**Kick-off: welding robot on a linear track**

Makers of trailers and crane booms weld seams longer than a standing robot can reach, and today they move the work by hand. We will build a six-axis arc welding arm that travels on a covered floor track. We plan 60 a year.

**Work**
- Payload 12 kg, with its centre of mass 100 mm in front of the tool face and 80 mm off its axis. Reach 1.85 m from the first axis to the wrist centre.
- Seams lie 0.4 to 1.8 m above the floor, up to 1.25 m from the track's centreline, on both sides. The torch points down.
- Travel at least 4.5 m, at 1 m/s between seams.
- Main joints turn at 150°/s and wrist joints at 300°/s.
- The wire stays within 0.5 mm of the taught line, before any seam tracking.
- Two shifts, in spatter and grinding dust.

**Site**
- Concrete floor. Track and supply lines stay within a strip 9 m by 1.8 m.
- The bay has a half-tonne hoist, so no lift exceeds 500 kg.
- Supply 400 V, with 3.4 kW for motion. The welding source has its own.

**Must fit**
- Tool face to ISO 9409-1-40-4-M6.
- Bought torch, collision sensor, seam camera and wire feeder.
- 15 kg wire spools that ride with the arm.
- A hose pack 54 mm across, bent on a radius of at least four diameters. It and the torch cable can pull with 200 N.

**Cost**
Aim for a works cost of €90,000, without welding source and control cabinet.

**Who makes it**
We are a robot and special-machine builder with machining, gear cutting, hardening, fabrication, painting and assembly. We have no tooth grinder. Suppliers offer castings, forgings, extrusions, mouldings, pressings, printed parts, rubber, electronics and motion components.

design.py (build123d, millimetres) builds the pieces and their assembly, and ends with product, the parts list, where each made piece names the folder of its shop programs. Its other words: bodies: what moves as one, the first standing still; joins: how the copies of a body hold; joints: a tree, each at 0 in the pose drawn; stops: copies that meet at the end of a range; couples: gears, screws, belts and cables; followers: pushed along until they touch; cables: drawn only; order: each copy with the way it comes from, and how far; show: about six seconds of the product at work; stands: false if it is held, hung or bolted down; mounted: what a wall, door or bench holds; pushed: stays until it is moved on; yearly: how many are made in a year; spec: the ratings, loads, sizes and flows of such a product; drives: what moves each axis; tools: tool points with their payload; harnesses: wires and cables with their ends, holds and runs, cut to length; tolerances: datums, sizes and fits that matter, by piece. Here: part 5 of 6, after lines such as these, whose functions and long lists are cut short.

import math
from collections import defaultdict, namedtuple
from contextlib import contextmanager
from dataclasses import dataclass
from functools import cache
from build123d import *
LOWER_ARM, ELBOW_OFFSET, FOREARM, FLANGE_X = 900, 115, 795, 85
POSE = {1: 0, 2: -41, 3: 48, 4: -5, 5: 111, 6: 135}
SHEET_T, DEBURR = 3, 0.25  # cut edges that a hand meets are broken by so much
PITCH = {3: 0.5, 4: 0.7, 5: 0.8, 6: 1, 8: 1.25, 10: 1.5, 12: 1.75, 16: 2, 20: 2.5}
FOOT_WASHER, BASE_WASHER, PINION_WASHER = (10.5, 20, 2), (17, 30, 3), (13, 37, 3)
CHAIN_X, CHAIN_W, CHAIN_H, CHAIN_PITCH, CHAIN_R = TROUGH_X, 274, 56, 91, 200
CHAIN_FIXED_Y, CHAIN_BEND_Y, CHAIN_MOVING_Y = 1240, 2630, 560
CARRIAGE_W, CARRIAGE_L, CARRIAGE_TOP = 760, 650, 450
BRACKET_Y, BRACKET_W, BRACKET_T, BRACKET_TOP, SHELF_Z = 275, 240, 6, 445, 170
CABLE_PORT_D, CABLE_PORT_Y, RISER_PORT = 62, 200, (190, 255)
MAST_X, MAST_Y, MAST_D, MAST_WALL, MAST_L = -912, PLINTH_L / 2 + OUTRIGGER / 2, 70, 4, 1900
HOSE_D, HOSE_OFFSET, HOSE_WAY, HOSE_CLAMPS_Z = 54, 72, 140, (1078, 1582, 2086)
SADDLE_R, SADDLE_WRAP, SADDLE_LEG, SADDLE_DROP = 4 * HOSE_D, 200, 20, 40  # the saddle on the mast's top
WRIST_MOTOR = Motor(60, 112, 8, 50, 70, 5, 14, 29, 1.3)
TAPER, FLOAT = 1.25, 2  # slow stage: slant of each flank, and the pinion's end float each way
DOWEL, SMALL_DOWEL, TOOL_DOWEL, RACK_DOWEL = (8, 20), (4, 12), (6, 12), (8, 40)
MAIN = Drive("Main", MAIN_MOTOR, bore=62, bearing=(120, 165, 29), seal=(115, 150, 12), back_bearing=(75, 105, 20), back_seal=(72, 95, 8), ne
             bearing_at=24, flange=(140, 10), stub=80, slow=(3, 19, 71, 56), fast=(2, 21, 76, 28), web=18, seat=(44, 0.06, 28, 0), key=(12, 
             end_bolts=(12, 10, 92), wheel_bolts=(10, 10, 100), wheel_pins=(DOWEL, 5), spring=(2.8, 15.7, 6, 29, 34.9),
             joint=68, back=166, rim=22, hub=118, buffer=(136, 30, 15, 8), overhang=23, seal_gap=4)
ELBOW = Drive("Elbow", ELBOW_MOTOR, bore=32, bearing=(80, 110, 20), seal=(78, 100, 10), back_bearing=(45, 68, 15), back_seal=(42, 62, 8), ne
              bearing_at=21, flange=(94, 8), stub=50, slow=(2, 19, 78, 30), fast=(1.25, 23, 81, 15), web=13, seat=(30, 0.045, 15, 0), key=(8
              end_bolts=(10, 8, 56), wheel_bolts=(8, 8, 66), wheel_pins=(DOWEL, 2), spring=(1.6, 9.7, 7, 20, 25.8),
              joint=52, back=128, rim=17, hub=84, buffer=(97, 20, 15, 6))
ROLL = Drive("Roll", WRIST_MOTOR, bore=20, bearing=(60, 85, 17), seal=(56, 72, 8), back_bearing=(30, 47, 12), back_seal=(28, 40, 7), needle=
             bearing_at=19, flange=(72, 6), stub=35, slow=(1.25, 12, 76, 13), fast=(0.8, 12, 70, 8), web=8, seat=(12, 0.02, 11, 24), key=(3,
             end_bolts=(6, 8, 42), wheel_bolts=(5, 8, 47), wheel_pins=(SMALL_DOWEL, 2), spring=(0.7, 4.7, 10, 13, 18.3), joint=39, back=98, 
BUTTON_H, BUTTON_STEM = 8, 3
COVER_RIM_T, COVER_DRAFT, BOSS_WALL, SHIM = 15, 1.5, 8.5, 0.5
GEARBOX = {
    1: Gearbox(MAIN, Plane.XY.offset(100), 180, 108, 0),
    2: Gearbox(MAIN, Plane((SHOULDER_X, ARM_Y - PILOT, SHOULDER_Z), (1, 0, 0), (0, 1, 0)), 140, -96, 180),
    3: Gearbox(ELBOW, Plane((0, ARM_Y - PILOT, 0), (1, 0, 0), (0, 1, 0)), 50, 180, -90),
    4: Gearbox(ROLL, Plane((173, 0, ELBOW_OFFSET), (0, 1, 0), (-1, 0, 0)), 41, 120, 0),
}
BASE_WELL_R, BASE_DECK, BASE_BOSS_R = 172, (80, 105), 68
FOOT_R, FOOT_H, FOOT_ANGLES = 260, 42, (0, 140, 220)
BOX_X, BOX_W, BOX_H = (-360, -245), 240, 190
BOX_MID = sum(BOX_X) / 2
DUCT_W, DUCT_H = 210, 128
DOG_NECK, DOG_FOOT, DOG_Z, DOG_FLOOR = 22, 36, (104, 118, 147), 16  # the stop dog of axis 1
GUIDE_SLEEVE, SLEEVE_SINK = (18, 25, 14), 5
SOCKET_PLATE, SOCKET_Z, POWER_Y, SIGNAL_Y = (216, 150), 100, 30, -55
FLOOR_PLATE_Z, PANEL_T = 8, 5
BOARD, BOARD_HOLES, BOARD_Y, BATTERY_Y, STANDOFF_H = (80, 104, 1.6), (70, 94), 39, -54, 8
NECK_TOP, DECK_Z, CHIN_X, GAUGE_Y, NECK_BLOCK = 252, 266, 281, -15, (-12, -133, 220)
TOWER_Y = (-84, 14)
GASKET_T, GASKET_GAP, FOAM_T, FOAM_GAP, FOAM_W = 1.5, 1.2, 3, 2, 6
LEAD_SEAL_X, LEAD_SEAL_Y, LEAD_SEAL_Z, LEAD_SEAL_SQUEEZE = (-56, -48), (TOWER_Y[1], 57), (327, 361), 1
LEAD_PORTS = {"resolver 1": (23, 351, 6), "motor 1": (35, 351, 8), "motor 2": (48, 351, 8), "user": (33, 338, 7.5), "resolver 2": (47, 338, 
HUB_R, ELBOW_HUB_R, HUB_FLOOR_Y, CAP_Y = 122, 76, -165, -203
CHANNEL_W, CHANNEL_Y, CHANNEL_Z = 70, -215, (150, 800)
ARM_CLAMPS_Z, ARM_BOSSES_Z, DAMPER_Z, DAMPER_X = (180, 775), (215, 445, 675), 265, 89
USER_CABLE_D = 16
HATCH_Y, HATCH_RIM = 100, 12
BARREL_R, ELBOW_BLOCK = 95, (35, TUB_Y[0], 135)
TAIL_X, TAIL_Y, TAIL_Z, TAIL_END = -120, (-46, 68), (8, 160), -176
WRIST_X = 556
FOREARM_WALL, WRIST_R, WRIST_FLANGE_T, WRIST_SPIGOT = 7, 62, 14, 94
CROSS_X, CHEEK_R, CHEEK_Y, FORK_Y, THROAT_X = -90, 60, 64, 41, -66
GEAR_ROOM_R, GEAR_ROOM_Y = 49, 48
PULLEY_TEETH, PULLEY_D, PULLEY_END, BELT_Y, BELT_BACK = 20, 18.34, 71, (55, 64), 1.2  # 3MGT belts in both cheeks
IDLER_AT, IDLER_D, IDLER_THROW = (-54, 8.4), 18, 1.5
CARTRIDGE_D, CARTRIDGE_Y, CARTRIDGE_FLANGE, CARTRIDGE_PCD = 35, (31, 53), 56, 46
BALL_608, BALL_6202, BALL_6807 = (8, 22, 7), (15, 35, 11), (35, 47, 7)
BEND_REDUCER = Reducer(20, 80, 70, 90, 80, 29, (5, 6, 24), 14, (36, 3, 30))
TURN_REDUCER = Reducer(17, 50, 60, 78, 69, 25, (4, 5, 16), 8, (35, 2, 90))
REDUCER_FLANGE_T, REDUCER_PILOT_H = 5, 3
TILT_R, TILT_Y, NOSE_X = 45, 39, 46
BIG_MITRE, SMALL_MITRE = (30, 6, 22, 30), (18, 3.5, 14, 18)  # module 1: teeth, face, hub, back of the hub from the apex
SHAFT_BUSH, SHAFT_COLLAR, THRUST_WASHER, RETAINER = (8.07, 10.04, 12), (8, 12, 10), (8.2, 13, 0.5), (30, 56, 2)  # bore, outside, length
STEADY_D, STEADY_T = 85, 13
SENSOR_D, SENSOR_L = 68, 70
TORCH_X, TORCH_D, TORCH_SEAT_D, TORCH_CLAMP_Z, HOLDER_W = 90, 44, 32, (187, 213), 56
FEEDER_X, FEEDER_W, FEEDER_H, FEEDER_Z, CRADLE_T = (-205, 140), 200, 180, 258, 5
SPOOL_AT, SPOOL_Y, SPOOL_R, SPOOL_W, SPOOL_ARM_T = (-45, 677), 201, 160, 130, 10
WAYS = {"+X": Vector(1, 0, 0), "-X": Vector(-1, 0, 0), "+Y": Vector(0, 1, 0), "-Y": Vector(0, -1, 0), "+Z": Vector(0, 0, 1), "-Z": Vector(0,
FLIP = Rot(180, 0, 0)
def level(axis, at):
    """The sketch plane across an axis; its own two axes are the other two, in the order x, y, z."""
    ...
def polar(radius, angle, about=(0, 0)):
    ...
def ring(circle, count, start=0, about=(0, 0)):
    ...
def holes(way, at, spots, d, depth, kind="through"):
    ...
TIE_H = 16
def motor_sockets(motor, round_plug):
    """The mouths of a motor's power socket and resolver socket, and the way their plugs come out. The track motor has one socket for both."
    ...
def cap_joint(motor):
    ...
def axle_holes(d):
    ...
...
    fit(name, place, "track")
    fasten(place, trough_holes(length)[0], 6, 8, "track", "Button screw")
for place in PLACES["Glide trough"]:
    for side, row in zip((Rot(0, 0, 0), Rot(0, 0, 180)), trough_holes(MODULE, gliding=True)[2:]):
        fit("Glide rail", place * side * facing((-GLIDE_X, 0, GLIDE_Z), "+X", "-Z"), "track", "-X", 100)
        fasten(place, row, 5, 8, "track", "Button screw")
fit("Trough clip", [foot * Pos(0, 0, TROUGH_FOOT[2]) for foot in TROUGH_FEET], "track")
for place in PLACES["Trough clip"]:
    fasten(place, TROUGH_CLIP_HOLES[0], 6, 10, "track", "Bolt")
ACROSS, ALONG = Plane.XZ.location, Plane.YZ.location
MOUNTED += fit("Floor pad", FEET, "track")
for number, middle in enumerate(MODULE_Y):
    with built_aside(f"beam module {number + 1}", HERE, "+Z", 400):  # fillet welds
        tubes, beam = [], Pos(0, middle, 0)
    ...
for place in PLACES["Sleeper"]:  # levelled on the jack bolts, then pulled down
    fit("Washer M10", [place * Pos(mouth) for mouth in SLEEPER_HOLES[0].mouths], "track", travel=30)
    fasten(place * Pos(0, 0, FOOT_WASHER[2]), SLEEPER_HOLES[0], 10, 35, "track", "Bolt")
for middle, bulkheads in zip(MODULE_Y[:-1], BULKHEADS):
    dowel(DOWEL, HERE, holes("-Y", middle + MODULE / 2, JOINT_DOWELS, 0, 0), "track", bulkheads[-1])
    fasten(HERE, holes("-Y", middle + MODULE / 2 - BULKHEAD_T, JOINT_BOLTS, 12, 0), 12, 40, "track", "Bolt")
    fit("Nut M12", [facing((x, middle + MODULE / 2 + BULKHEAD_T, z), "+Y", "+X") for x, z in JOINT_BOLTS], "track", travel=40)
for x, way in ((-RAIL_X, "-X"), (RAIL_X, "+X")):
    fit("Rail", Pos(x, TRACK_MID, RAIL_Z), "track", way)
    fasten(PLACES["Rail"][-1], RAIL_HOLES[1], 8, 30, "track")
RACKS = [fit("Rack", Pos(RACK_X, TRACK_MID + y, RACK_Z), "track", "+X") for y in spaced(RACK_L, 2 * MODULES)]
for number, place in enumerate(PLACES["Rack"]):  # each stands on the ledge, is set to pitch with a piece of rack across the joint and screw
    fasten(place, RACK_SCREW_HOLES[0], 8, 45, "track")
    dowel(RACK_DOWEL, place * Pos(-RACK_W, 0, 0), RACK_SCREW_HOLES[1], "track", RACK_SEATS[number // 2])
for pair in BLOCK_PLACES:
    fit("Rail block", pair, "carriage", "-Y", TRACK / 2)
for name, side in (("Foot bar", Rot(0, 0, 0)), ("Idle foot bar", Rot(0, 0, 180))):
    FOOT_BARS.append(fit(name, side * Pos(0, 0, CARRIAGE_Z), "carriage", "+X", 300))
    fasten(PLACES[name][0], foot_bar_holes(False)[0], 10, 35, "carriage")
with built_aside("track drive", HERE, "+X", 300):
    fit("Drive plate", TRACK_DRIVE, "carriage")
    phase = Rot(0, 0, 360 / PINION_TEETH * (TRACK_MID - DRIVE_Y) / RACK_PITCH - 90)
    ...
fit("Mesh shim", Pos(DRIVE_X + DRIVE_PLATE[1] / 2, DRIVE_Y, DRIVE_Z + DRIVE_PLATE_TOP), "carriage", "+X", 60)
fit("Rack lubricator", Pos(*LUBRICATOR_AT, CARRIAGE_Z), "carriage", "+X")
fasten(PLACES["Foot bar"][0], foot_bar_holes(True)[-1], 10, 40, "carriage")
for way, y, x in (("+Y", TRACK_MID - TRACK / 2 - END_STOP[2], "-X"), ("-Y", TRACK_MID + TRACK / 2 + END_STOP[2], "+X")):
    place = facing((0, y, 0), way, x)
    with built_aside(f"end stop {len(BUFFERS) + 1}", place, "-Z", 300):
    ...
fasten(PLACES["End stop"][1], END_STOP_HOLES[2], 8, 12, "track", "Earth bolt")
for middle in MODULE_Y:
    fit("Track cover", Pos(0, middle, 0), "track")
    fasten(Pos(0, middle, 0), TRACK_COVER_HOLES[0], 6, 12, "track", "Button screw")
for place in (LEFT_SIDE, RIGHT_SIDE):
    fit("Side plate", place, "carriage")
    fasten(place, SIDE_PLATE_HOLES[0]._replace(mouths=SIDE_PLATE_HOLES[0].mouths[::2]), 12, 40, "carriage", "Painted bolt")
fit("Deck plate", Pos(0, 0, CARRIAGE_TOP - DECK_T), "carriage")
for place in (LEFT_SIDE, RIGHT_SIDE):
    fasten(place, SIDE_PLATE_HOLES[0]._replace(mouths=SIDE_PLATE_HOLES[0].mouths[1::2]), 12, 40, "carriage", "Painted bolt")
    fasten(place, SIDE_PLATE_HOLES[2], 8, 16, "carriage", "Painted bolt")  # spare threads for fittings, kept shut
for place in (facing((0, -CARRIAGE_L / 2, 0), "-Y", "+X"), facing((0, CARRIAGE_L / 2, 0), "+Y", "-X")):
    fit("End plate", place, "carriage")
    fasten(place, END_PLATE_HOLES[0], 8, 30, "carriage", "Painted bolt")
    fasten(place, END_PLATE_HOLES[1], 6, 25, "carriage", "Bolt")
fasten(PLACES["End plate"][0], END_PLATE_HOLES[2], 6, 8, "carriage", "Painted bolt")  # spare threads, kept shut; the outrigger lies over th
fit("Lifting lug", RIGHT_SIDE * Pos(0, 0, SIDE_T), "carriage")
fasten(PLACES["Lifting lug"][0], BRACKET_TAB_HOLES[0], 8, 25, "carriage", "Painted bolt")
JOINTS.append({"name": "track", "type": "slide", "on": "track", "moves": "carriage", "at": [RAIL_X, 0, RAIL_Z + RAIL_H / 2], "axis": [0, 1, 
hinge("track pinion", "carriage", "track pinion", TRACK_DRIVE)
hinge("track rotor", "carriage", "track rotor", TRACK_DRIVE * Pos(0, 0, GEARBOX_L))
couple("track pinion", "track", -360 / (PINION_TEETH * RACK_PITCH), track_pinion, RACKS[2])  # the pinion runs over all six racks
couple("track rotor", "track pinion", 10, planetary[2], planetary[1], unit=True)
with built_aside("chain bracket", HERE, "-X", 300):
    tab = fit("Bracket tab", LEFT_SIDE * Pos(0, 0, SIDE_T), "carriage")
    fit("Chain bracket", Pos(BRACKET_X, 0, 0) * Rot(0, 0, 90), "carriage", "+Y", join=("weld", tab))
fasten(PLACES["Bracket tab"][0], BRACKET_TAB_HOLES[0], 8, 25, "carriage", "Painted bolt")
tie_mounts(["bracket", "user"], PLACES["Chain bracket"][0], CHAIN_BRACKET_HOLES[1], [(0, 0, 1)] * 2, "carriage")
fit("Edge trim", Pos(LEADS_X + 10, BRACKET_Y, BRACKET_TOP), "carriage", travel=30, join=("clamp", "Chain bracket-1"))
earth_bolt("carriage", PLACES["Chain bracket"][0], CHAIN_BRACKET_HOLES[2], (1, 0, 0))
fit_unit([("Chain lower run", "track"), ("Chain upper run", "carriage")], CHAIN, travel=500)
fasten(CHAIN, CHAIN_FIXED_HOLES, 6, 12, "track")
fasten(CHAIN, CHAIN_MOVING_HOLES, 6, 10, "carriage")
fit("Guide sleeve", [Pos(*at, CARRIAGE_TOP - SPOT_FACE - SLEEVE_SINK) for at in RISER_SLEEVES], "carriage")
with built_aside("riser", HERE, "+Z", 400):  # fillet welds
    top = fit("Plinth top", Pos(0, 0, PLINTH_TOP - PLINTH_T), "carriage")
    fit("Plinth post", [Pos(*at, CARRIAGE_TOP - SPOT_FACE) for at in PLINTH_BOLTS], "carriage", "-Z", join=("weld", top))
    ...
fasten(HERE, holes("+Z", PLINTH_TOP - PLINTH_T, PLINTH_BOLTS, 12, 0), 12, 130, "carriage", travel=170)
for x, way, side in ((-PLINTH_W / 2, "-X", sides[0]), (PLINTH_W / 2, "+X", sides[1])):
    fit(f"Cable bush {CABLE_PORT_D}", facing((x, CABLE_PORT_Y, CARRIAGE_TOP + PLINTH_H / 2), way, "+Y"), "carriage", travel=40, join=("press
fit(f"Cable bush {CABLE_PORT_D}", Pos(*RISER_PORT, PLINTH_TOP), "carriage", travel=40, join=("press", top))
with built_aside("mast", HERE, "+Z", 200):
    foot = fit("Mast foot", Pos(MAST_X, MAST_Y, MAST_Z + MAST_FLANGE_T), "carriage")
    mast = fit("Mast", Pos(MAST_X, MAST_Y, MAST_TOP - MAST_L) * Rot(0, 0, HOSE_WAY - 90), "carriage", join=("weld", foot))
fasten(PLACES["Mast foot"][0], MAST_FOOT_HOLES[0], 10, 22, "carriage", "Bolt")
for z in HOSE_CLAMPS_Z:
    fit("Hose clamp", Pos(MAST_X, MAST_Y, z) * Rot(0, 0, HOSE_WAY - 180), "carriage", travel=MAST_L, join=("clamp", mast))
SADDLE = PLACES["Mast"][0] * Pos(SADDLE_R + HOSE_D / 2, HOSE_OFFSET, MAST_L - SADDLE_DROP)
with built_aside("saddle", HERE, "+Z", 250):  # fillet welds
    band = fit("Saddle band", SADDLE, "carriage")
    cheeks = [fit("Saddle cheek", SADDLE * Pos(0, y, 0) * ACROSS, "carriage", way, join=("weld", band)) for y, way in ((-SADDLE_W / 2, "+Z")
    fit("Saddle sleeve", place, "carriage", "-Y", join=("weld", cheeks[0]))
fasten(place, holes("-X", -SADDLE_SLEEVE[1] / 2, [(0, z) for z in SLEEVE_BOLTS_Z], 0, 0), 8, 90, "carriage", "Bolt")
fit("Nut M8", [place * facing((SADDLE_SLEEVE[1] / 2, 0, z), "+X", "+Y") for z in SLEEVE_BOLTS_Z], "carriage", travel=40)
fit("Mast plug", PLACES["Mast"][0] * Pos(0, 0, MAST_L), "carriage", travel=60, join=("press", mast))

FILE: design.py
def fit_drive(n, frame, housing, casting, link, axle_turn):
    """Builds one two-stage drive into its housing. The axle belongs to link, and is turned by axle_turn."""
    box, d = GEARBOX[n], GEARBOX[n].drive
    shaft_body, rotor_body = f"intermediate {n}", f"rotor {n}"
    pinion_body = f"motor pinion {n}" if d.motor.nose else rotor_body
    shaft_turn = meshing(box.lay, axle_turn, d.slow[2], d.slow[1])
    rotor_turn = meshing(box.motor_way, shaft_turn, d.fast[2], d.fast[1])
    case, centre = frame * cover_place(box), frame * box.plane.location * Rot(0, 0, axle_turn)
    lay, fast = frame * shaft_place(box) * Rot(0, 0, shaft_turn), frame * motor_place(box) * Rot(0, 0, rotor_turn)
    needle = [(f"{d.name} needle cup", housing), (f"{d.name} needles", shaft_body)]
    button = lay * Pos(0, 0, d.shaft_end + FLOAT) * FLIP

    fit(f"{d.name} back seal", case * Pos(0, 0, d.seal_end) * FLIP, housing, join=("press", casting))
    JOINS.append([fit_unit(needle, lay * Pos(0, 0, d.floor), "-Z")[0], casting, "press"])
    # Taper roller bearings come apart: each cup is pressed into its casting and each cone onto the axle, so no press force crosses the rollers.
    front, back = centre * Pos(0, 0, d.bearing_at), centre * Pos(0, 0, d.floor + d.back_bearing[2]) * FLIP
    fit(f"{d.name} back bearing cup", back, housing, join=("press", casting))
    with built_aside(f"gears {n}", case, "-Z", 200):  # the wheels overlap, so both shafts go in together
        tube = fit(f"{d.name} axle", centre, link)
        fit(f"{d.name} bearing cone", front, link, "-Z", join=("press", tube))
        wheel = fit(f"{d.name} output wheel", centre, link)
        dowel(d.wheel_pins[0], centre, axle_holes(d)[2], link, tube)
        fasten(centre, output_wheel_holes(d)[0], d.wheel_bolts[0], {10: 30, 8: 25, 5: 16}[d.wheel_bolts[0]], link)
        fit(f"{d.name} back bearing cone", back, link, "-Z", join=("press", tube))
        if d is not ROLL:  # the harness twists in this end
            fit(f"Cable bush {d.bore}", centre * Pos(0, 0, d.seal_end + 1), link, travel=40, join=("press", tube))
        with built_aside(f"intermediate shaft {n}", case, "+X", 100):
            shaft = fit(f"{d.name} pinion shaft", lay, shaft_body)
            fit(f"{d.name} key", lay * Pos(key_place(d)), shaft_body, "+X", 30)
            fast_wheel = fit(f"{d.name} intermediate wheel", lay, shaft_body, join=("press", shaft))
            fit(f"{d.name} preload spring", button * Pos(0, 0, BUTTON_H), shaft_body, "-Z")
            fit(f"{d.name} thrust button", button, shaft_body, "-Z")
    pins = [Vector(*at, d.joint - DOWEL[1] / 2) for at in cover_spots(d)[1]]
    for name, at in zip(("Dowel {}x{}".format(*DOWEL), "Diamond pin"), pins):
        fit(name, case * Plane(at, pins[1] - pins[0], (0, 0, 1)).location, housing, "-Z", join=("press", casting))
    with built_aside(f"gear cover {n}", case, "-Z", 200):  # on liquid sealant
        cover = fit(f"{d.name} gear cover", case, housing)
        fit(f"{d.name} seal", case * Pos(0, 0, d.face), housing, "-Z", join=("press", cover))
        fit(f"{d.name} shim", case * Pos(0, 0, d.bearing_at - SHIM), housing)
        fit(f"{d.name} bearing cup", front, housing, join=("press", cover))
        JOINS.append([fit_unit(needle, lay * Pos(0, 0, d.recess - d.needle[2]))[0], cover, "press"])
        for row in buffer_holes(d) if n in (2, 3) else ():
            screw_in(f"{d.name} stop buffer", case, row, housing)
        if d is MAIN:
            screw_in("Oil plug", case, COVER_DRAIN, housing)
    fasten(case, gear_cover_holes(d)["screws"], 6, 25, housing)
    flange = frame * motor_place(box) * Pos(0, 0, d.back) * Rot(0, 0, box.socket)
    with built_aside(f"motor {n}", case, "+Z", 200):  # on liquid sealant
        turning = [(f"{d.name} motor rotor", rotor_body)] + [(f"{d.name} motor output", pinion_body)] * bool(d.motor.nose)
        motor = fit_unit([(f"{d.name} motor", housing), *[(*each, Rot(0, 0, rotor_turn - box.socket)) for each in turning]], flange)
        pinion = fit(f"{d.name} motor pinion", fast, pinion_body, "-Z", join=("glue", motor[-1]))  # retaining compound
        fit(f"Roll pin {d.shank[2]}x{d.motor.shaft}", fast * facing((-d.motor.shaft / 2, 0, motor_pinion_holes(d)[0].mouths[0].Z), "+X", "+Y"), pinion_body, join=("press", motor[-1], pinion))
    fasten(flange, holes("+Z", d.motor.flange, ring(d.motor.pcd, 4, 45), 0, 0), d.motor.screw, {8: 25, 6: 20, 5: 16}[d.motor.screw], housing)
    SOCKETS[n] = (motor[0], flange, *motor_sockets(d.motor, d is MAIN))

    hinge(shaft_body, housing, shaft_body, lay * Pos(0, 0, d.fast_at))
    hinge(pinion_body, housing, pinion_body, flange)
    couple(shaft_body, f"axis {n}", (-1 if n == 2 else 1) * d.slow[2] / d.slow[1], shaft, wheel)
    couple(pinion_body, shaft_body, -d.fast[2] / d.fast[1], pinion, fast_wheel)
    if d.motor.nose:
        hinge(rotor_body, housing, rotor_body, flange * Pos(0, 0, cap_joint(d.motor)))
        couple(rotor_body, pinion_body, d.motor.stage[0], motor[1], motor[2], unit=True)
    rate(n, motor[:2], d.motor, d.ratio, 0.92, round(d.motor.torque * d.ratio * 1.8))


def fit_cartridge(name, place, body, mitre, turn):
    """A cross shaft in its two bearings, with a mitre gear inside the wrist and a pulley in the cheek."""
    shaft_place, size = place * Rot(0, 0, turn), "Large" if mitre is BIG_MITRE else "Small"
    with built_aside(name, place, "+Z", 100):
        fit("Bearing cartridge", place, "forearm")
        for z, way in ((CARTRIDGE_Y[0], "-Z"), (CARTRIDGE_Y[1] - BALL_608[2], "+Z")):  # H6: the outer rings slide in, up to the shoulders
            fit_unit([("Bearing 608 outer ring", "forearm"), ("Bearing 608 inner ring", body)], place * Pos(0, 0, z), way)
        fit("Bend cross shaft" if mitre is BIG_MITRE else "Turn cross shaft", shaft_place, body, "-Z")  # k5; its shoulder and the pulley shut the inner rings in
        gear = fit(f"{size} mitre gear", shaft_place, body, "-Z")
        cross_pin(shaft_place, mitre[3] - 4, mitre[2], body, gear)
    fasten(place, BEARING_CARTRIDGE_HOLES[0], 4, 12, "forearm")
    return gear, fit_pulley(shaft_place, body)


def cross_pin(place, z, hub, body, gear):
    length = 20 if hub > 20 else 14
    fit(f"Roll pin 2.5x{length}", place * facing((-length / 2, 0, z), "+X", "+Y"), body, travel=30, join=("press", gear))


def fit_pulley(place, body):
    pulley = fit("Wrist pulley", place, body, travel=60)
    cross_pin(place, PULLEY_PIN_Y, 14, body, pulley)
    return pulley


def fit_belt(name, side, drive, driver, follower):
    """The belt in one cheek, from the shaft on axis 5 to the cross shaft, and its idler."""
    belt, idler = fit("Wrist belt", side, "forearm", in_place="wound"), side * Pos(*IDLER_AT)
    roller = fit_unit([("Idler eccentric", "forearm"), ("Idler roller", f"{name} idler")], idler, travel=60)[1]
    fasten(side, holes("+Z", IDLER_TOP, [IDLER_SCREW], 0, 0), 5, 25, "forearm", "Button screw")
    hinge(f"{name} idler", "forearm", f"{name} idler", idler * Pos(0, 0, sum(BELT_Y) / 2))
    COUPLES.append({"follows": f"{name} cross shaft", "drive": drive, "between": [follower, driver], "belt": belt})
    COUPLES.append({"follows": f"{name} idler", "drive": drive, "between": [roller, driver], "belt": belt, "crossed": True})


def fit_wrist():
    wrist, tilt = LINK["wrist"], LINK["tilt"]
    back = wrist * facing((CROSS_X, 0, 0), "-X", "+Y")
    left, right = [[wrist * facing((x, 0, 0), way, "+X") for x in (CROSS_X, 0)] for way in ("+Y", "-Y")]
    bend_turn, turn_turn = 180 / BIG_MITRE[0], 180 / SMALL_MITRE[0]
    housing = fit("Wrist housing", wrist, "forearm")
    with built_aside("drive shafts", back, "+Z", 300):
        outer = fit("Outer drive shaft", back, "rotor 5")
        rings = fit_unit([("Bearing 6202 outer ring", "forearm"), ("Bearing 6202 inner ring", "rotor 5")], back * Pos(0, 0, BIG_MITRE[3]), "-Z")
        JOINS.append([rings[1], outer, "press"])
        bend_driver = fit("Large mitre driver", back, "rotor 5", "-Z", join=("press", outer))
        for share in (0.5, 0, 1):  # in retaining compound; the middle one keeps the inner shaft from whirling
            fit("Shaft bush", back * Pos(0, 0, (1 - share) * OUTER_SHAFT_Z[0] + share * (OUTER_SHAFT_Z[1] - SHAFT_BUSH[2])), "rotor 5", "+Z" if share else "-Z", 400, join=("glue", outer))
        inner = fit("Inner drive shaft", back, "rotor 6", travel=900)
        fit("Thrust washer", back * Pos(0, 0, SMALL_MITRE[3]), "rotor 6", "-Z")
        turn_driver = fit("Small mitre driver", back, "rotor 6", "-Z", join=("press", inner))
        fit("Shaft collar", back * Pos(0, 0, OUTER_SHAFT_Z[1] + 0.1), "rotor 6", join=("press", inner))  # pressed up to a feeler gauge
    fit("Bearing retainer", back * Pos(0, 0, CROSS_X - SHAFT_BEARING_X), "forearm", travel=800)
    fasten(PLACES["Bearing retainer"][0], BEARING_RETAINER_HOLES[0], 4, 10, "forearm", travel=130)
    with built_aside("shaft steady", back, "+Z", 700):
        place = back * Pos(0, 0, CROSS_X - WRIST_BACK + 3 - STEADY_T)
        steady = fit("Shaft steady", place, "forearm")
        rings = fit_unit([("Bearing 6202 outer ring", "forearm"), ("Bearing 6202 inner ring", "rotor 5")], place * Pos(0, 0, STEADY_T - BALL_6202[2]))
    JOINS.extend([[steady, housing, "press"], [rings[0], steady, "press"], [rings[1], outer, "glue"]])  # retaining compound
    with built_aside("tilt body", wrist, "+X", 200):
        body = fit("Tilt body", tilt, "tilt")
        dowel(SMALL_DOWEL, tilt, TILT_BODY_HOLES["dowels"], "tilt", body)
        screw_in("Set screw M6x8, thread sealant", tilt, TILT_OUTLET[0], "tilt")
        trunnion = fit_unit([("Bearing 6807 outer ring", "tilt"), ("Bearing 6807 inner ring", "forearm")], right[1] * Pos(0, 0, TILT_Y - BALL_6807[2]))
        JOINS.append([trunnion[0], body, "press"])
    seat = left[1] * Pos(0, 0, GEAR_ROOM_Y + REDUCER_FLANGE_T) * FLIP
    bend_unit = fit_unit([("Bend reducer case", "forearm"), ("Bend reducer output", "tilt", Rot(0, 0, -POSE[5])), ("Bend wave generator", "bend input")], seat, "-Z")
    fasten(seat, reducer_holes(BEND_REDUCER, "-Z"), 4, 12, "forearm")
    fasten(tilt, TILT_BODY_HOLES["output"], 5, 16, "tilt", travel=120)
    nose = tilt * facing((NOSE_X, 0, 0), "+X", "+Y")
    input_turn = Rot(0, 0, -POSE[5])
    with built_aside("turn reducer", nose, "+Z", 100):
        turn_unit = fit_unit([("Turn reducer case", "tilt"), ("Turn reducer output", "tool", Rot(0, 0, POSE[6] - 90)), ("Turn wave generator", "turn input", input_turn)], nose)
        apex = nose * input_turn * Pos(0, 0, -NOSE_X)
        last_mitre = fit("Small mitre gear", apex, "turn input", "-Z")
        cross_pin(apex, SMALL_MITRE[3] - 4, SMALL_MITRE[2], "turn input", last_mitre)
    fasten(nose, reducer_holes(TURN_REDUCER, "+Z"), 4, 10, "tilt")
    bend_mitre, bend_pulley = fit_cartridge("bend cross shaft", left[0], "bend cross shaft", BIG_MITRE, bend_turn)
    turn_mitre, turn_pulley = fit_cartridge("turn cross shaft", right[0], "turn cross shaft", SMALL_MITRE, turn_turn)
    input_pulley = fit_pulley(left[1], "bend input")
    through_mitre, through_pulley = fit_cartridge("through shaft", right[1], "through shaft", SMALL_MITRE, turn_turn)  # it slides into the tilt body's bearing
    couple("bend input", "axis 5", -BEND_REDUCER.ratio, bend_unit[2], bend_unit[1], unit=True)
    couple("turn input", "axis 6", -TURN_REDUCER.ratio, turn_unit[2], turn_unit[1], unit=True)
    couple("through shaft", "turn input", -1, through_mitre, last_mitre)  # it also turns with axis 5, and the controller drives motor 6 to match
    fit_belt("bend", left[1], "bend input", input_pulley, bend_pulley)
    fit_belt("turn", right[1], "through shaft", through_pulley, turn_pulley)
    couple("rotor 5", "bend cross shaft", -1, bend_driver, bend_mitre)
    couple("rotor 6", "turn cross shaft", -1, turn_driver, turn_mitre)
    screw_in("Grease nipple", wrist, WRIST_TOP_HOLES[0], "forearm")
    screw_in("Grease nipple", tilt, TILT_BODY_HOLES["nipple"], "tilt")
    screw_in("Set screw M6x8, thread sealant", wrist, WRIST_OUTLET[0], "forearm")
    for side in (left[1], right[1]):
        fit("Wrist cover", side * Pos(0, 0, CHEEK_Y), "forearm")
        fasten(PLACES["Wrist cover"][-1], WRIST_COVER_HOLES[1], 4, 12, "forearm")
    with built_aside("tool flange", LINK["tool"], "+Z", 200):
        flange = fit("Tool flange", LINK["tool"], "tool")
        dowel(SMALL_DOWEL, LINK["tool"], TOOL_FLANGE_HOLES[3], "tool", flange)
        dowel(TOOL_DOWEL, LINK["tool"], TOOL_FLANGE_HOLES[2], "tool", flange)
    fasten(LINK["tool"], TOOL_FLANGE_HOLES[0], 4, 12, "tool")

    arm_axis(5, "forearm", "tilt", wrist, "+Y")
    arm_axis(6, "tilt", "tool", nose * Pos(0, 0, TURN_REDUCER.length - 6), "+Z")
    # Rotors 5 and 6 run in their motors on the elbow, but their turns are counted against the forearm, as the wrist feels them
    for name, place in (("rotor 5", back), ("rotor 6", back), ("bend cross shaft", left[0]), ("bend input", left[1]), ("turn cross shaft", right[0]), ("through shaft", right[1])):
        hinge(name, "forearm", name, place * Pos(0, 0, 40))
    hinge("turn input", "tilt", "turn input", nose)


# ---- the arm
base, frame, lower_arm, elbow, forearm, tool = [LINK[name] for name in ("base", "frame", "lower arm", "elbow", "forearm", "tool")]
arm_axis(1, "carriage", "frame", frame * Pos(0, 0, NECK_Z), "+Z")
arm_axis(2, "frame", "lower arm", lower_arm * Pos(0, TOWER_Y[0], 0), "+Y")
arm_axis(3, "lower arm", "elbow", elbow * Pos(0, ELBOW_JOINT_Y, 0), "+Y")
arm_axis(4, "elbow", "forearm", forearm * Pos(ROLL_JOINT_X, 0, 0), "+X")
JOINTS.append({"name": "stop dog", "type": "slide", "on": "carriage", "moves": "stop dog", "at": spot(base, *DOG_AT, DOG_Z[1]), "axis": heading(base, "+Y"), "range": [-DOG_TRAVEL, DOG_TRAVEL]})
FLOOR = base * Pos(0, 0, FLOOR_PLATE_Z - GASKET_GAP - SHEET_T)
PANEL = base * facing((BOX_X[0] - 3 - GASKET_GAP, 0, SOCKET_Z), "-X", "-Y")
POWER, SIGNAL = [PANEL * Pos(-y, 0, PANEL_T) * Rot(0, 0, 180) for y in (POWER_Y, SIGNAL_Y)]
LID, UNDER = base * Pos(0, 0, BOX_H + GASKET_GAP), Pos(0, 0, -GASKET_GAP)
fit("Guide sleeve", [base * Pos(*at, -SLEEVE_SINK) for at in FOOT_SPOTS[1:]], "carriage")

with built_aside("arm", HERE, "+Z", 300):
    fit("Base", base, "carriage")
    fit("Stop dog", base * Pos(*DOG_AT), "stop dog", "+Y", DUCT_W)
    DOG_SCREWS = fasten(base, BASE_HOLES["dog"], 12, 16, "carriage")
    tie_mounts(["base"], base, BASE_HOLES["tie"], [(1, 0, 0)], "carriage")
    fit("Connector gasket", PANEL * UNDER, "carriage", travel=40)
    with built_aside("connector plate", PANEL, "+Z", 100):
        fit("Connector plate", PANEL, "carriage")
        for name, place, row, d, length in (("Power socket", POWER, POWER_SOCKET_HOLES, 4, 8), ("Signal socket", SIGNAL, SIGNAL_SOCKET_HOLES, 3, 6)):
            fit(name, place, "carriage")
            fasten(place, row, d, length, "carriage")
        earth_bolt("base", PANEL, CONNECTOR_PLATE_HOLES["earth"], (-1, 0, 0))
    fasten(PANEL, CONNECTOR_PLATE_HOLES["rim"], 5, 12, "carriage", "Button screw")
    with built_aside("frame", frame, "+Z", 300):
        casting = fit("Frame", frame, "frame")
        fit_drive(1, frame, "frame", casting, "carriage", -POSE[1])
        fit_drive(2, frame, "frame", casting, "lower arm", POSE[2])
        stop = frame * Pos(FRAME_HOLES["stop"].mouths[0])
        fit("Stop pin", stop, "frame", "-Z")
        fasten(stop, holes("-Z", STOP_PIN.start + STOP_PIN_SINK.depth, [(0, 0)], 0, 0), 16, 50, "frame")
        for row in (FRAME_HOLES["oil 1"], LEVEL_PORT_1[1], FRAME_HOLES["oil 2"]):
            screw_in("Oil plug", frame, row, "frame")
        screw_in("Expansion vessel", frame, FRAME_HOLES["vent 1"], "frame")
        tie_mounts(["frame", "shoulder", "neck"], frame, FRAME_HOLES["ties"], [(0, 0, 1), (0.2, 0, 1), (-0.5, 0, 1)], "frame")
    fasten(base, BASE_HOLES["axle"], 12, 40, "carriage")
    fit(f"Cable bush {MAIN.bore}", base * Pos(0, 0, BASE_DECK[0]) * FLIP, "carriage", travel=40, join=("press", "Base-1"))
    with built_aside("lower arm", lower_arm, "-Y", 200):
        fit("Lower arm", lower_arm, "lower arm")
        screw_in("Set screw M10x8, thread sealant", lower_arm * Pos(0, -1.5, 0), LOWER_ARM_HOLES["fixture"], "lower arm")
    fasten(lower_arm, LOWER_ARM_HOLES["axle 2"], 12, 35, "lower arm")
    with built_aside("upper arm", elbow, "+Y", 100):
        casting = fit("Elbow housing", elbow, "elbow")
        fit_drive(4, elbow, "elbow", casting, "forearm", -POSE[4])
        fit_drive(3, elbow, "elbow", casting, "lower arm", -POSE[3])
        for row in (ELBOW_HOUSING_HOLES["oil"], OIL_PORTS_4[1]):
            screw_in("Oil plug", elbow, row, "elbow")
        tie_mounts(["elbow"], elbow, ELBOW_HOUSING_HOLES["tie"], [(-1, 0, 0)], "elbow")
        hub = forearm * facing((0, 0, 0), "+X", "+Y")
        with built_aside("forearm", hub, "+Z", 100):
            fit("Forearm", forearm, "forearm")
            fit("Forearm hub", hub, "forearm", "-Z")
            fasten(hub, FOREARM_HUB_HOLES[2], 6, 20, "forearm")
        fasten(hub, FOREARM_HUB_HOLES[0], 6, 22, "forearm")
        with built_aside("wrist", forearm, "+X", 800):
            fit_wrist()
        fasten(forearm, holes("-X", WRIST_X - WRIST_FLANGE_T, WRIST_SCREWS, 0, 0), 6, 25, "forearm", sideways=True)
        for n, name, place, unit, rated, peak in ((5, "Bend", elbow * BEND_MOTOR, BEND_REDUCER, 34, 74), (6, "Turn", elbow * BEND_MOTOR * Pos(0, 0, WRIST_MOTOR.length), TURN_REDUCER, 16, 34)):
            motor = fit_unit([(f"{name} motor", "elbow"), (f"{name} motor rotor", f"rotor {n}", Rot(0, 0, -POSE[4]))], place, travel=300)
            SOCKETS[n] = (motor[0], place, *motor_sockets(WRIST_MOTOR, False))
            rate(n, motor, WRIST_MOTOR, unit.ratio, 0.7, peak, **{"rated": rated, "with": "axis 4"})  # the reducers set these ratings
        corners = [place * Pos(*at, WRIST_MOTOR.flange) for at in ring(WRIST_MOTOR.pcd, 4, 45)]
        fit("Motor stud", [corner * Pos(0, 0, 9) for corner in corners], "elbow")
        fit("Nut M5", corners, "elbow")
    fasten(lower_arm, LOWER_ARM_HOLES["axle 3"], 10, 30, "lower arm")
    tie_mounts(["arm foot", "arm head"], lower_arm, LOWER_ARM_HOLES["ties"], [(0, 0, 1)] * 2, "lower arm")
    earth_bolt("arm", lower_arm, LOWER_ARM_HOLES["earth"], (-0.4, 0, 1), "lower arm")
    ARM_BUSHES = [fit(f"Cable bush {d.bore}", lower_arm * Pos(0, HUB_FLOOR_Y, z) * ACROSS, "lower arm", travel=60, join=("press", "Lower arm-1")) for d, z in ((MAIN, 0), (ELBOW, LOWER_ARM))]
    fit("Floor gasket", base * Pos(0, 0, FLOOR_PLATE_Z - GASKET_T), "carriage", "-Z", 40)
    with built_aside("floor plate", FLOOR, "-Z", 300):
        fit("Floor plate", FLOOR, "carriage")
        fit("Cable tube", FLOOR * Pos(0, 0, SHEET_T), "carriage")
        fasten(PLACES["Cable tube"][0], CABLE_TUBE_HOLES[0], 3, 6, "carriage")
    fasten(FLOOR, FLOOR_PLATE_HOLES["rim"], 5, 12, "carriage", "Button screw")
    fit("Lid gasket", LID * UNDER, "carriage", travel=40)
    with built_aside("base lid", LID, "+Z", 45):
        fit("Base lid", LID, "carriage")
        fit("Standoff", [LID * Pos(mouth) * FLIP for mouth in BASE_LID_HOLES[1].mouths], "carriage")
        fit("Measurement board", LID * Pos(BOX_MID, BOARD_Y, -STANDOFF_H) * FLIP, "carriage")
        fasten(PLACES["Measurement board"][0], MEASUREMENT_BOARD_HOLES, 3, 6, "carriage")
        fit("Battery", LID * Pos(BOX_MID, BATTERY_Y, 0) * FLIP, "carriage")
        fasten(PLACES["Battery"][0], BATTERY_HOLES, 4, 8, "carriage")
    fasten(LID, BASE_LID_HOLES[0], 5, 12, "carriage", "Button screw")
    shoulder, head, channel = [lower_arm * Pos(0, 0, z) * level("Y", y).location for y, z in ((CAP_Y, 0), (CAP_Y, LOWER_ARM), (CHANNEL_Y, 0))]
    for name, seat, face, body, way, row, length, kind in (
        ("Shoulder cap", shoulder, HERE, "lower arm", "+Z", arm_cap_holes("shoulder")[1], 12, "Cap screw"),
        ("Elbow cap", head, HERE, "lower arm", "+Z", arm_cap_holes("elbow")[1], 12, "Cap screw"),
        ("Arm cover", channel, HERE, "lower arm", "+Z", ARM_COVER_HOLES[0], 12, "Button screw"),
        ("Motor cover", elbow, level("Y", HATCH_Y + GASKET_T).location, "elbow", "+Y", MOTOR_COVER_HOLES[1], 16, "Cap screw"),
        ("Tail cover", elbow, level("X", TAIL_X - GASKET_T).location, "elbow", "-X", TAIL_COVER_HOLES[0], 16, "Cap screw"),
    ):
        place = seat * Pos(WAYS[way] * GASKET_GAP)
        fit(f"{name.split()[0]} gasket", seat * face, body, "+Z" if face is HERE else "-Z", 120)
        fit(name, place, body, way, 120)
        fasten(place, row, 5, length, body, kind)
    for kind in CAP_WINDOWS:
        fit(f"{kind} blind plug", PLACES["Shoulder cap"][0], "lower arm", travel=30, join=("press", "Shoulder cap-1"))
    for body, place in (("frame", facing(NECK_BLOCK, "-Y", "+X")), ("elbow", facing(ELBOW_BLOCK, "-Y", "+Z"))):
        fit("User block", LINK[body] * place, body, travel=25)
        fasten(PLACES["User block"][-1], USER_BLOCK_HOLES[1], 5, 25, body)
    for z in ARM_CLAMPS_Z:
        fit("Cable clamp", lower_arm * Pos(0, CHANNEL_Y, z) * ACROSS, "lower arm")
        fasten(PLACES["Cable clamp"][-1], CABLE_CLAMP_HOLES[0], 5, 25, "lower arm")
    fit("Damper", lower_arm * Pos(DAMPER_X, DAMPER_Y, DAMPER_Z) * ALONG, "lower arm")
    fasten(PLACES["Damper"][0], DAMPER_HOLES[1], 6, 16, "lower arm")
for at in FOOT_SPOTS:
    fit("Washer M16", base * Pos(*at, FOOT_H), "carriage", path=[[0, 0, 10], heading(base, at)])
fasten(base * Pos(0, 0, BASE_WASHER[2]), BASE_HOLES["feet"], 16, 70, "carriage", sideways=True)
fit("Power plug", POWER, "carriage")
fit("Harness collar", frame * COLLAR_SEAT, "frame", "+Y", 60, join=("glue", "Frame-1"))  # both foams are self-adhesive
fit("Frame gasket", frame * level("Y", TOWER_Y[1] + FOAM_T).location, "frame", "-Z", 60, join=("glue", "Frame-1"))
fit("Lead seal", frame * ALONG, "frame", "+X", 60)
fit("Frame cover", frame, "frame", "+Y", 120)
fasten(frame, FRAME_COVER_HOLES[1], 5, 16, "frame")

# ---- welding gear
fit("Feeder cradle", elbow * Pos(CRADLE_MID, 0, 0) * Rot(0, 0, -90), "elbow")
fasten(PLACES["Feeder cradle"][0], FEEDER_CRADLE_HOLES[0], 8, 20, "elbow")
fit("Wire feeder", elbow * Pos(0, 0, FEEDER_Z), "elbow")
fasten(PLACES["Wire feeder"][0], WIRE_FEEDER_HOLES, 5, 12, "elbow", "Button screw")
fit("Spool arm", frame * Rot(0, 0, 90), "frame")
fasten(PLACES["Spool arm"][0], SPOOL_ARM_HOLES[0], 8, 25, "frame")
SPOOL = frame * Pos(SPOOL_AT[0], SPOOL_Y, SPOOL_AT[1])
fit("Spool case", SPOOL, "frame", "+Y")
fasten(PLACES["Spool arm"][0], SPOOL_ARM_HOLES[1], 8, 25, "frame")
fit("Collision sensor", tool, "tool")
fasten(tool, COLLISION_SENSOR_HOLES[1], 6, 20, "tool", travel=100)
with built_aside("torch holder", tool, "+Z", 200):
    holder = fit("Torch holder", tool, "tool")
    for row in HOLDER_DOWEL_HOLES[:2]:
        dowel(SMALL_DOWEL, tool, row, "tool", holder)
    dowel(TOOL_DOWEL, tool, holes("+X", TORCH_DOWEL_X, [TORCH_DOWEL], 0, 0), "tool", holder)
fasten(tool, TORCH_HOLDER_HOLES[0], 5, 20, "tool")
fit("Seam camera", tool, "tool", "-X")
fasten(tool, TORCH_HOLDER_HOLES[2], 5, 20, "tool")
fit("Torch", tool, "tool", "+X", join=("clamp", "Torch holder-1", "Torch clamp-1"))
fit("Torch clamp", tool, "tool", "+X")
fasten(tool, TORCH_CLAMP_HOLES[1], 5, 20, "tool")


# ================================================================ hoses and wiring
def course(body, *points):
    return [[body, spot(LINK.get(body, HERE), *at)] for at in points]


def hose(d, finish, *stretches):
    """Gives each point the heading from its neighbour before to its neighbour after."""
    points = [point for stretch in stretches for point in stretch]
    ways = [triple((Vector(points[min(k + 1, len(points) - 1)][1]) - Vector(points[max(k - 1, 0)][1])).normalized()) for k in range(len(points))]
    return {"d": d, "finish": finish, "through": [[*point, way] for point, way in zip(points, ways)]}


HOSE_AT = polar(HOSE_OFFSET, HOSE_WAY, (MAST_X, MAST_Y))
OVER_SADDLE = [spot(SADDLE * ACROSS, *polar(SADDLE_R + HOSE_D / 2, a), 0) for a in range(180, -1, -30)]
COIL = [(MAST_X + 12 + k - 58 * math.cos(k * math.pi / 3), MAST_Y - 56 - 3 * k, 995 + 165 * math.sin(k * math.pi / 3)) for k in range(22)]
USER_Y = CHANNEL_Y - 14
# The welding dress hangs outside the arm. It comes ready made, and is drawn without its cores and couplings
# Its lengths suit the welding moves; with it fitted, the controller keeps the axes short of the bare arm's ranges.
CABLES = [
    # Current, water both ways, gas and the control leads lie side by side in the chain, which bends them on 11 diameters or more; they leave it for the sleeve of the hose pack.
    *[hose(d, "black rubber", course("carriage", (x, CHAIN_MOVING_Y - 28, 198), (x - 8, 492 - 8 * k, 200 + z / 2), (-640, 462 + y, 212 + z), (-665, 464 + y, 218 + z)))
      for k, (d, x, y, z) in enumerate(((10, -598, 16, 0), (10, -584, 8, 14), (18, -566, 0, -4), (8, -549, -9, 14), (10, -536, -16, 0)))],
    hose(HOSE_D, "black rubber", course("carriage", (-640, 462, 212), (-711, 462, 225), (-779, 462, 247), (-841, 462, 283), (-894, 462, 332), (-933, 462, 392), (-957, 462, 459),
                                       (-967, 461, 530), (-967, 459, 602), (-967, 446, 700), (-967, 424, 840), (*HOSE_AT, 980), *[(*HOSE_AT, z) for z in HOSE_CLAMPS_Z],
                                       *OVER_SADDLE, (-627, 790, 2270), (-560, 795, 1971), (-430, 805, 1650), (-225, 815, 1440)),
         course("elbow", (-330, -50, -555), (-450, 55, -440), (-500, 60, -150), (-470, 20, 200), (FEEDER_X[0] - 130, 0, FEEDER_Z + 75), (FEEDER_X[0] - 40, 0, FEEDER_Z + 80))),
    # torch cable
    hose(30, "black rubber", course("elbow", (FEEDER_X[1] + 40, 0, FEEDER_Z + 95), (260, -14, 350), (330, -142, 254), (355, -208, 147), (390, -218, 43), (450, -172, -24), (520, -100, -22)),
         course("forearm", (610, -15, -100), (700, 45, -84)), course("tool", (TORCH_X - 8, -8, 25), (TORCH_X, 0, TORCH_TOP))),
    # the seam camera's lead, in a heat sleeve
    hose(19, "#9a5238 plastic", course("elbow", (FEEDER_X[1], -55, FEEDER_Z + 110), (235, -62, 355), (305, -180, 239), (322, -232, 129), (352, -228, 26), (435, -190, -58), (569, -135, -36)),
         course("forearm", (710, -105, -112), (800, -82, -100), (850, -50, -128)), course("tool", (12, 66, 85), (3, 24, 122))),
    hose(8, "black plastic", course("elbow", (FEEDER_X[0], 62, FEEDER_Z + 110), (-320, 70, 360), (-400, 100, 270), (-345, 135, 175), (-210, 145, 190), (-60, 140, 262), (90, 132, 285), (160, 130, 255),
                                    (152, 135, 170), (146, 135, 75), (175, 135, -95), (217, 135, -222), (235, 135, -245))),
    hose(15, "nickel", course("elbow", (235, 135, -245), (275, 135, -290))),
    # spare earth cable, coiled on the mast
    hose(15, "black rubber", course("carriage", (MAST_X - 10, MAST_Y - MAST_D / 2, 900), *COIL, (-690, 285, 700), (-570, 300, 450), (-500, 370, 270), (CHAIN_X + 10, CHAIN_MOVING_Y - 28, 200))),
    # conduits of the user's air and signal lines, from block to block outside the lower arm
    *[hose(USER_CABLE_D - 1, finish, course("frame", *[(NECK_BLOCK[0] + x, NECK_BLOCK[1] - USER_PORT_Z, NECK_BLOCK[2] + USER_GLAND_Y + z) for z in (0, 20)], (44 + x, -192, 325 - x), (165 + x, -285, 400 - x)),
           course("lower arm", (x + 20, -268, 80), *[(x, USER_Y, z) for z in (ARM_CLAMPS_Z[0] - 12, ARM_CLAMPS_Z[0] + 30, 480, ARM_CLAMPS_Z[1] - 30, ARM_CLAMPS_Z[1] + 12)], (x - 52, USER_Y - 4, 875), (x - 42, USER_Y - 2, 962 - x)),
           course("elbow", (-60 + x, -185, 100 - x), (-40, -125, 130 - x), *[(ELBOW_BLOCK[0] - USER_GLAND_Y - u, ELBOW_BLOCK[1] - USER_PORT_Z, ELBOW_BLOCK[2] - x) for u in (16, 0)]))
      for x, finish in ((-9, "#5a3428 plastic"), (9, "#3c3d40 plastic"))],
]


def socket(n, by, which=0, **more):
    copy, place, mouths, out = SOCKETS[n]
    return {"on": copy, "by": by, "at": spot(place, *mouths[which]), "out": heading(place, out), "row": heading(place, "+Y"), **more}


def tie(name, bundle):
    copy, place = TIES[name]
    return {"tie": copy, "at": spot(place, 0, 0, TIE_H + bundle / 2), "along": heading(place, "+X")}


def lead_port(name):
    return {"by": "Lead seal-1", "at": spot(frame, sum(LEAD_SEAL_X) / 2, *LEAD_PORTS[name][:2]), "along": heading(frame, "-X"), "after": "Lead seal-1"}


def earth(name):
    copy, place = EARTHS[name]
    return {"on": copy, "by": "ring M5", "at": spot(place, 0, 0, 0), "out": heading(place, "+X"), "row": heading(place, "+Z")}


def chain_lead(x, z=CHAIN_H / 2):
    return {"on": "Chain upper run-1", "by": "lead", "at": [x, CHAIN_MOVING_Y - CHAIN_H / 2, SHELF_Z + z], "out": [0, -1, 0]}


def user_port(x, by, **more):
    place = PLACES["User block"][0]
    return {"on": "User block-1", "by": by, "at": spot(place, x, USER_SOCKET_Y, USER_PORT_Z), "out": heading(place, "-Y"), **more}


def breakout(link, at, along):
    return {"at": spot(link, *at), "along": heading(link, along)}


def led(link, *points):
    return [spot(link, *at) for at in points]


def tied(*via):
    return {"via": list(via), "cover": "ties"}


def motor_wires(n, size, amps):
    """Three phases, earth and the brake's pair, from the power socket; all are insulated for the phases' voltage (IEC 60204-1)."""
    cores = [(f"U{n}", "brown"), (f"V{n}", "black"), (f"W{n}", "grey"), ("PE", "green-yellow"), (f"BRAKE{n}", "red"), ("0V", "blue")]
    sizes = [(f"{size} flex 600 V", amps)] * 3 + [(f"{size} flex 600 V", 0)] + [("AWG24 flex 600 V", 0.8)] * 2
    return [[net, f"power {1 + (n > 3)}.{6 * ((n - 1) % 3) + pin}", f"motor {n}.{pin}", f"{kind} {colour}", load] for pin, ((net, colour), (kind, load)) in enumerate(zip(cores, sizes), 1)]


def resolver_cables(n):
    """Three thin screened pairs, which bear twisting; their screens share the last pin."""
    first, colours = 7 * ((n - 1) % 3), ("white", "brown", "green", "yellow", "grey", "pink", "black")
    cores = [[net, str(first + pin), str(pin), colour, 0.05] for pin, (net, colour) in enumerate(zip(resolver_nets(n), colours), 1)]
    return [{"kind": "2x0.08 screened robot cable", "d": 2.3, "from": f"resolvers {1 + (n > 3)}", "to": f"resolver {n}", "cores": pair} for pair in (cores[:2], cores[2:4], cores[4:])]


def sleeved(*via):
    return {"via": list(via), "cover": "sleeve"}


# Through the axles the wires lie loose, none over 2.6 across, and the ties are closed with each axis in the middle of its range.
# Power and resolver have a plug each at every motor: M23 with 6 poles (630 V) or Mini-Fit (600 V), and M12 or Micro-Fit. All pass the axles, so the harness goes in and comes out whole.
TRUNK_D, ARM_BUNDLE_D, MARKED = 21, 16, "a marker sleeve with the axis number on each branch"
HARNESSES = [
    {"name": "Arm", "after": ARM_BUSHES[-1],
     "ends": {**{f"power {k}": {"on": "Power socket-1", "by": f"Mini-Fit 2x{8 + k}", "at": spot(POWER, 0, y, -12), "out": heading(POWER, "-Z"), "row": heading(POWER, "+X")} for k, y in ((1, -8), (2, 8))},
              **{f"resolvers {k}": {"board": "Measurement board-1", "ref": f"J{2 + k}"} for k in (1, 2)},
              **{f"motor {n}": socket(n, "M23 6" if n < 3 else "Mini-Fit 2x3", keyed=MARKED) for n in POSE},
              **{f"resolver {n}": socket(n, "M12 8" if n < 3 else "Micro-Fit 2x4", 1, keyed=MARKED) for n in POSE},
              "arm earth": earth("arm")},
     "holds": {**{name: tie(name, TRUNK_D) for name in ("base", "frame")}, **{name: tie(name, ARM_BUNDLE_D) for name in ("shoulder", "arm foot", "arm head", "elbow")},
               **{f"{name} port": lead_port(name) for name in LEAD_PORTS if name != "user"},
               "base fork": breakout(base, (-155, 0, 44), "+X"), "elbow fork": breakout(elbow, (-50, 78, 50), (1, 0.3, 0.6))},
     "runs": [*[tied(f"power {k}", 215, "base fork") for k in (1, 2)], *[tied(f"resolvers {k}", 240, "base fork") for k in (1, 2)],
              ["base fork", 60, "base"],
              {"via": ["base", 378, *led(base, (-40, 8, 44), (-10, 15, 80), (-6, 18, 170), (0, 18.5, 245), (0, 19, 270)), "frame"], "cover": "braid"},
              sleeved("frame", 75, "motor 1 port", 130, *led(frame, (-78, 48, 372)), "motor 1"),
              sleeved("frame", 80, "resolver 1 port", 185, *led(frame, (-84, 36, 362), (-90, 85, 400)), "resolver 1"),
              sleeved("frame", 75, "motor 2 port", 210, *led(frame, (-76, 70, 352), (-70, 115, 385), (-55, 145, 435)), "motor 2"),
              sleeved("frame", 70, "resolver 2 port", 255, *led(frame, (-76, 70, 338), (-66, 125, 372), (-55, 155, 415)), "resolver 2"),
              ["frame", 200, *led(frame, (25, 40, 350), (70, 40, 340), (115, 38, 338)), "shoulder", 340, *led(frame, (150, 42, 420), (150, 10, 445), (150, -150, 445)), "arm foot"],
              ["arm foot", 90, "arm earth"],
              {"via": ["arm foot", 820, *led(lower_arm, (0, -184, 140), (0, -175, 450), (0, -184, 780)), "arm head"], "cover": "braid"},
              ["arm head", 260, *led(elbow, (0, -160, 0), (0, -30, 0)), "elbow", 140, *led(elbow, (-84, 25, 10), (-78, 66, 30)), "elbow fork"],
              *[["elbow fork", length, *led(elbow, *points), f"{end} {n}"] for n, lengths, points in (
                  (3, (90, 95), [(-18, 76, 45)]), (4, (115, 120), [(8, 104, 56)]), (5, (140, 135), [(-5, 86, 98)]), (6, (125, 125), [(-42, 88, 88), (-70, 84, 112)])) for end, length in zip(("motor", "resolver"), lengths)]],
     "wires": [*[wire for n, (size, amps) in enumerate([("AWG16", 7)] * 2 + [("AWG20", 3)] + [("AWG22", 1.2)] * 3, 1) for wire in motor_wires(n, size, amps)],
               ["PE", "power 2.19", "arm earth.1", "AWG16 flex 600 V green-yellow"]],
     "cables": [cable for n in POSE for cable in resolver_cables(n)]},
    {"name": "Bus", "after": "@floor plate",
     "ends": {"board": {"board": "Measurement board-1", "ref": "J1"},
              "socket": {"on": "Signal socket-1", "by": "solder", "at": spot(SIGNAL, 0, 0, -12), "out": heading(SIGNAL, "-Z"), "row": heading(SIGNAL, "+X"), "pitch": 3}},
     "runs": [{"via": ["board", 165, "socket"], "cover": "twisted"}],
     "wires": [[net, f"board.{pin}", f"socket.{pin}", f"AWG24 {colour}", amps]
               for pin, (net, colour, amps) in enumerate((("+24V", "red", 0.3), ("GND", "black", 0.3), ("BUS_A", "white", 0.05), ("BUS_B", "green", 0.05)), 1)]},
    {"name": "Battery", "after": "Battery-1",
     "ends": {"board": {"board": "Measurement board-1", "ref": "J2"},
              "cells": {"on": "Battery-1", "by": "lead", "at": spot(PLACES["Battery"][0], -18, 0, 20), "out": heading(base, "-Z"), "row": heading(base, "+Y"), "pitch": 2.5}},
     "runs": [["board", 95, "cells"]],
     "wires": [["VBAT", "board.1", "cells.1", "AWG24 red", 0.05], ["GND", "board.2", "cells.2", "AWG24 black", 0.05]]},
    {"name": "Base earth", "after": EARTHS["base"][0],
     "ends": {"socket": {"on": "Power socket-1", "by": "ferrule", "at": spot(POWER, -34, 0, -12), "out": heading(POWER, "-Z")}, "plate": earth("base")},
     "runs": [["socket", 80, "plate"]],
     "wires": [["PE", "socket.1", "plate.1", "2.5 mm2 flex green-yellow"]]},

    # The chain comes harnessed; its leads go on to the arm's sockets and the track motor.
    {"name": "Carriage",
     "ends": {"chain": chain_lead(LEADS_X),
              "power": {"on": "Power socket-1", "drawn": "Power plug-1", "by": "heavy-duty", "at": spot(POWER, 64, 0, 60), "out": heading(POWER, "+Z"), "exit": heading(POWER, "+X"), "fitted_in_place": True},
              "signal": {"on": "Signal socket-1", "by": "M23 12", "at": spot(SIGNAL, 0, 0, 20), "out": heading(SIGNAL, "+Z"), "keyed": "signal coding"},
              "track motor": socket("track", "M23 8", keyed="hybrid insert: four power poles, 630 V, and four for brake and encoder")},
     "holds": {"bracket": tie("bracket", 26), "fork": breakout(HERE, (60, CABLE_PORT_Y, CARRIAGE_TOP + 20), "+X")},
     "runs": [["chain", 320, [LEADS_X, 400, 215], "bracket", 706, [LEADS_X + 8, 275, 478], [-385, 205, 505], [-200, 200, 485], "fork"],
              ["fork", 630, [150, 230, 485], [*RISER_PORT, 560], [200, 350, 720], [170, 420, 845], "power"],
              ["fork", 765, [140, 225, 485], [RISER_PORT[0] - 16, RISER_PORT[1], 560], [110, 400, 680], [-20, 520, 770], [-55, 510, 850], "signal"],
              ["fork", 735, [365, 200, 495], [450, 200, 450], [470, 195, 260], "track motor"]],
     "cables": [{"kind": "ready-made screened motor and brake cable", "d": 16, "from": "chain", "to": "power", "amps": 7},
                {"kind": "ready-made screened bus cable", "d": 7, "from": "chain", "to": "signal", "amps": 0.3},
                {"kind": "ready-made screened hybrid servo cable", "d": 10, "from": "chain", "to": "track motor", "amps": 4}]},
    {"name": "Carriage earth",
     "ends": {"chain": chain_lead(LEADS_X - 36, 10), "bracket": earth("carriage")},
     "runs": [["chain", 145, "bracket"]],
     "wires": [["PE", "chain.1", "bracket.1", "6 mm2 flex green-yellow"]]},
    # The collision sensor's contact opens in a crash. Two control cores of the torch cable and the hose pack take it on to the stop circuit.
    {"name": "Collision",
     "ends": {"sensor": {"on": "Collision sensor-1", "by": "lead", "at": spot(tool, *polar(SENSOR_D / 2, -60), SENSOR_L - 14), "out": heading(tool, polar(1, -60))},
              "torch": {"on": "Torch-1", "by": "M8 3", "at": spot(tool, TORCH_X, -TORCH_D / 2 - 6, TORCH_SOCKET_Z), "out": heading(tool, "-Y"), "exit": heading(tool, "-Z")}},
     "runs": [["sensor", 135, "torch"]],
     "cables": [{"kind": "2x0.25 cable", "d": 4, "from": "sensor", "to": "torch", "cores": [["STOP+", "1", "1", "brown", 0.05], ["STOP", "2", "3", "blue", 0.05]]}]},
    # Air and signals for the user go up through the riser and the cable tube, and twist with axis 1.
    {"name": "User feed", "after": "@arm",
     "ends": {"chain": chain_lead(USER_X), "air": user_port(-9, "fitting"), "signal": user_port(9, "M8 4", exit=heading(frame, "-Y"), fitted_in_place=True)},
     "holds": {"bracket": tie("user", 8), "frame": tie("neck", 8), "port": lead_port("user"), "fork": breakout(frame, (-75, -150, 225), (0.2, -0.5, -1))},
     "runs": [["chain", 325, [USER_X, 400, 215], "bracket", 1210, [USER_X, 270, 460], [-385, 212, 482], [-200, 120, 470], [-30, 20, 560], [0, 0, 700],
               *led(base, (0, 0, 0), (0, 0, 120), (0, 0, 240)), "frame", 38, "port", 250, *led(frame, (-78, 12, 338), (-84, -25, 328), (-85, -80, 290)), "fork"],
              ["fork", 95, "air"], ["fork", 155, *led(frame, (-45, -200, 178)), "signal"]],
     "cables": [{"kind": "PU hose 4x2.5", "d": 4, "from": "chain", "to": "air"}, {"kind": "ready-made M8 robot cable", "d": 4.3, "from": "chain", "to": "signal", "amps": 0.5}]},
]

# ================================================================ materials, finishes and bought parts
def made(material, finish, *names):
    PIECES.update({name: {"folder": name.lower().replace(" ", "_"), "material": material, "finish": finish} for name in names})


def threaded(name, tapped=(), studs=()):
    listed = [{"male": False, "d": row.d, "pitch": PITCH[row.d], "from": triple(mouth), "to": triple(mouth - row.out * row.depth)} for row in tapped for mouth in row.mouths]
    PIECES[name]["threads"] = listed + [{"male": True, "d": d, "pitch": PITCH[d], "from": [0, 0, 0], "to": [0, 0, -length]} for d, length in studs]


def bought(what, material, finish, grams, **threads):
    """grams: the mass of each part by its name. threads: rows of tapped holes, or a stud, on the part named first."""
    for name, mass in grams.items():
        PIECES[name] = {"bought": what, "material": material, "finish": finish, "grams": mass}
    if threads:
        threaded(next(iter(grams)), **threads)


STEEL, GEAR_STEEL = "mild steel S235", "case-hardening steel 16MnCr5"
made(STEEL, BLACK, "Beam tube", "Rail seat", "Rack seat", "Bulkhead", "End bulkhead", "Sleeper", "End stop", "Plinth top", "Plinth side", "Plinth end", "Plinth post", "Riser column", "Riser disc",
     "Outrigger", "Outrigger cap", "Mast seat", "Mast foot", "Mast", "Saddle sleeve", "Saddle band", "Saddle cheek", "Feeder cradle", "Spool arm", "Connector plate")
made(STEEL, RED, "Deck plate", "Side plate", "End plate", "Foot bar", "Idle foot bar", "Drive plate", "Chain bracket", "Bracket tab", "Lifting lug")
made(STEEL, GREY, "Track cover")
made(STEEL, "ground steel", "Mesh shim")
made(STEEL, ORANGE, "Base lid", "Arm cover")
made(STEEL, "zinc steel", "Floor pad", "Trough foot", "Trough clip", "Glide rail", "Floor plate", "Bearing retainer")
made("galvanised steel DX51D", "zinc steel", "Trough", "Glide trough", "Trough end")
made("steel C45", "zinc steel", "Stop pin", "Guide sleeve")
made("steel C45", "steel", "Rack", "Outer drive shaft", "Inner drive shaft", "Bearing cartridge", "Bend cross shaft", "Turn cross shaft")
made("alloy steel 42CrMo4", "steel", "Tool flange", "Stop dog")
made("ductile iron", ORANGE, "Base", "Frame", "Lower arm", "Main gear cover", "Elbow gear cover")
made("aluminium A356", ORANGE, "Elbow housing", "Roll gear cover", "Forearm", "Wrist housing", "Wrist cover")
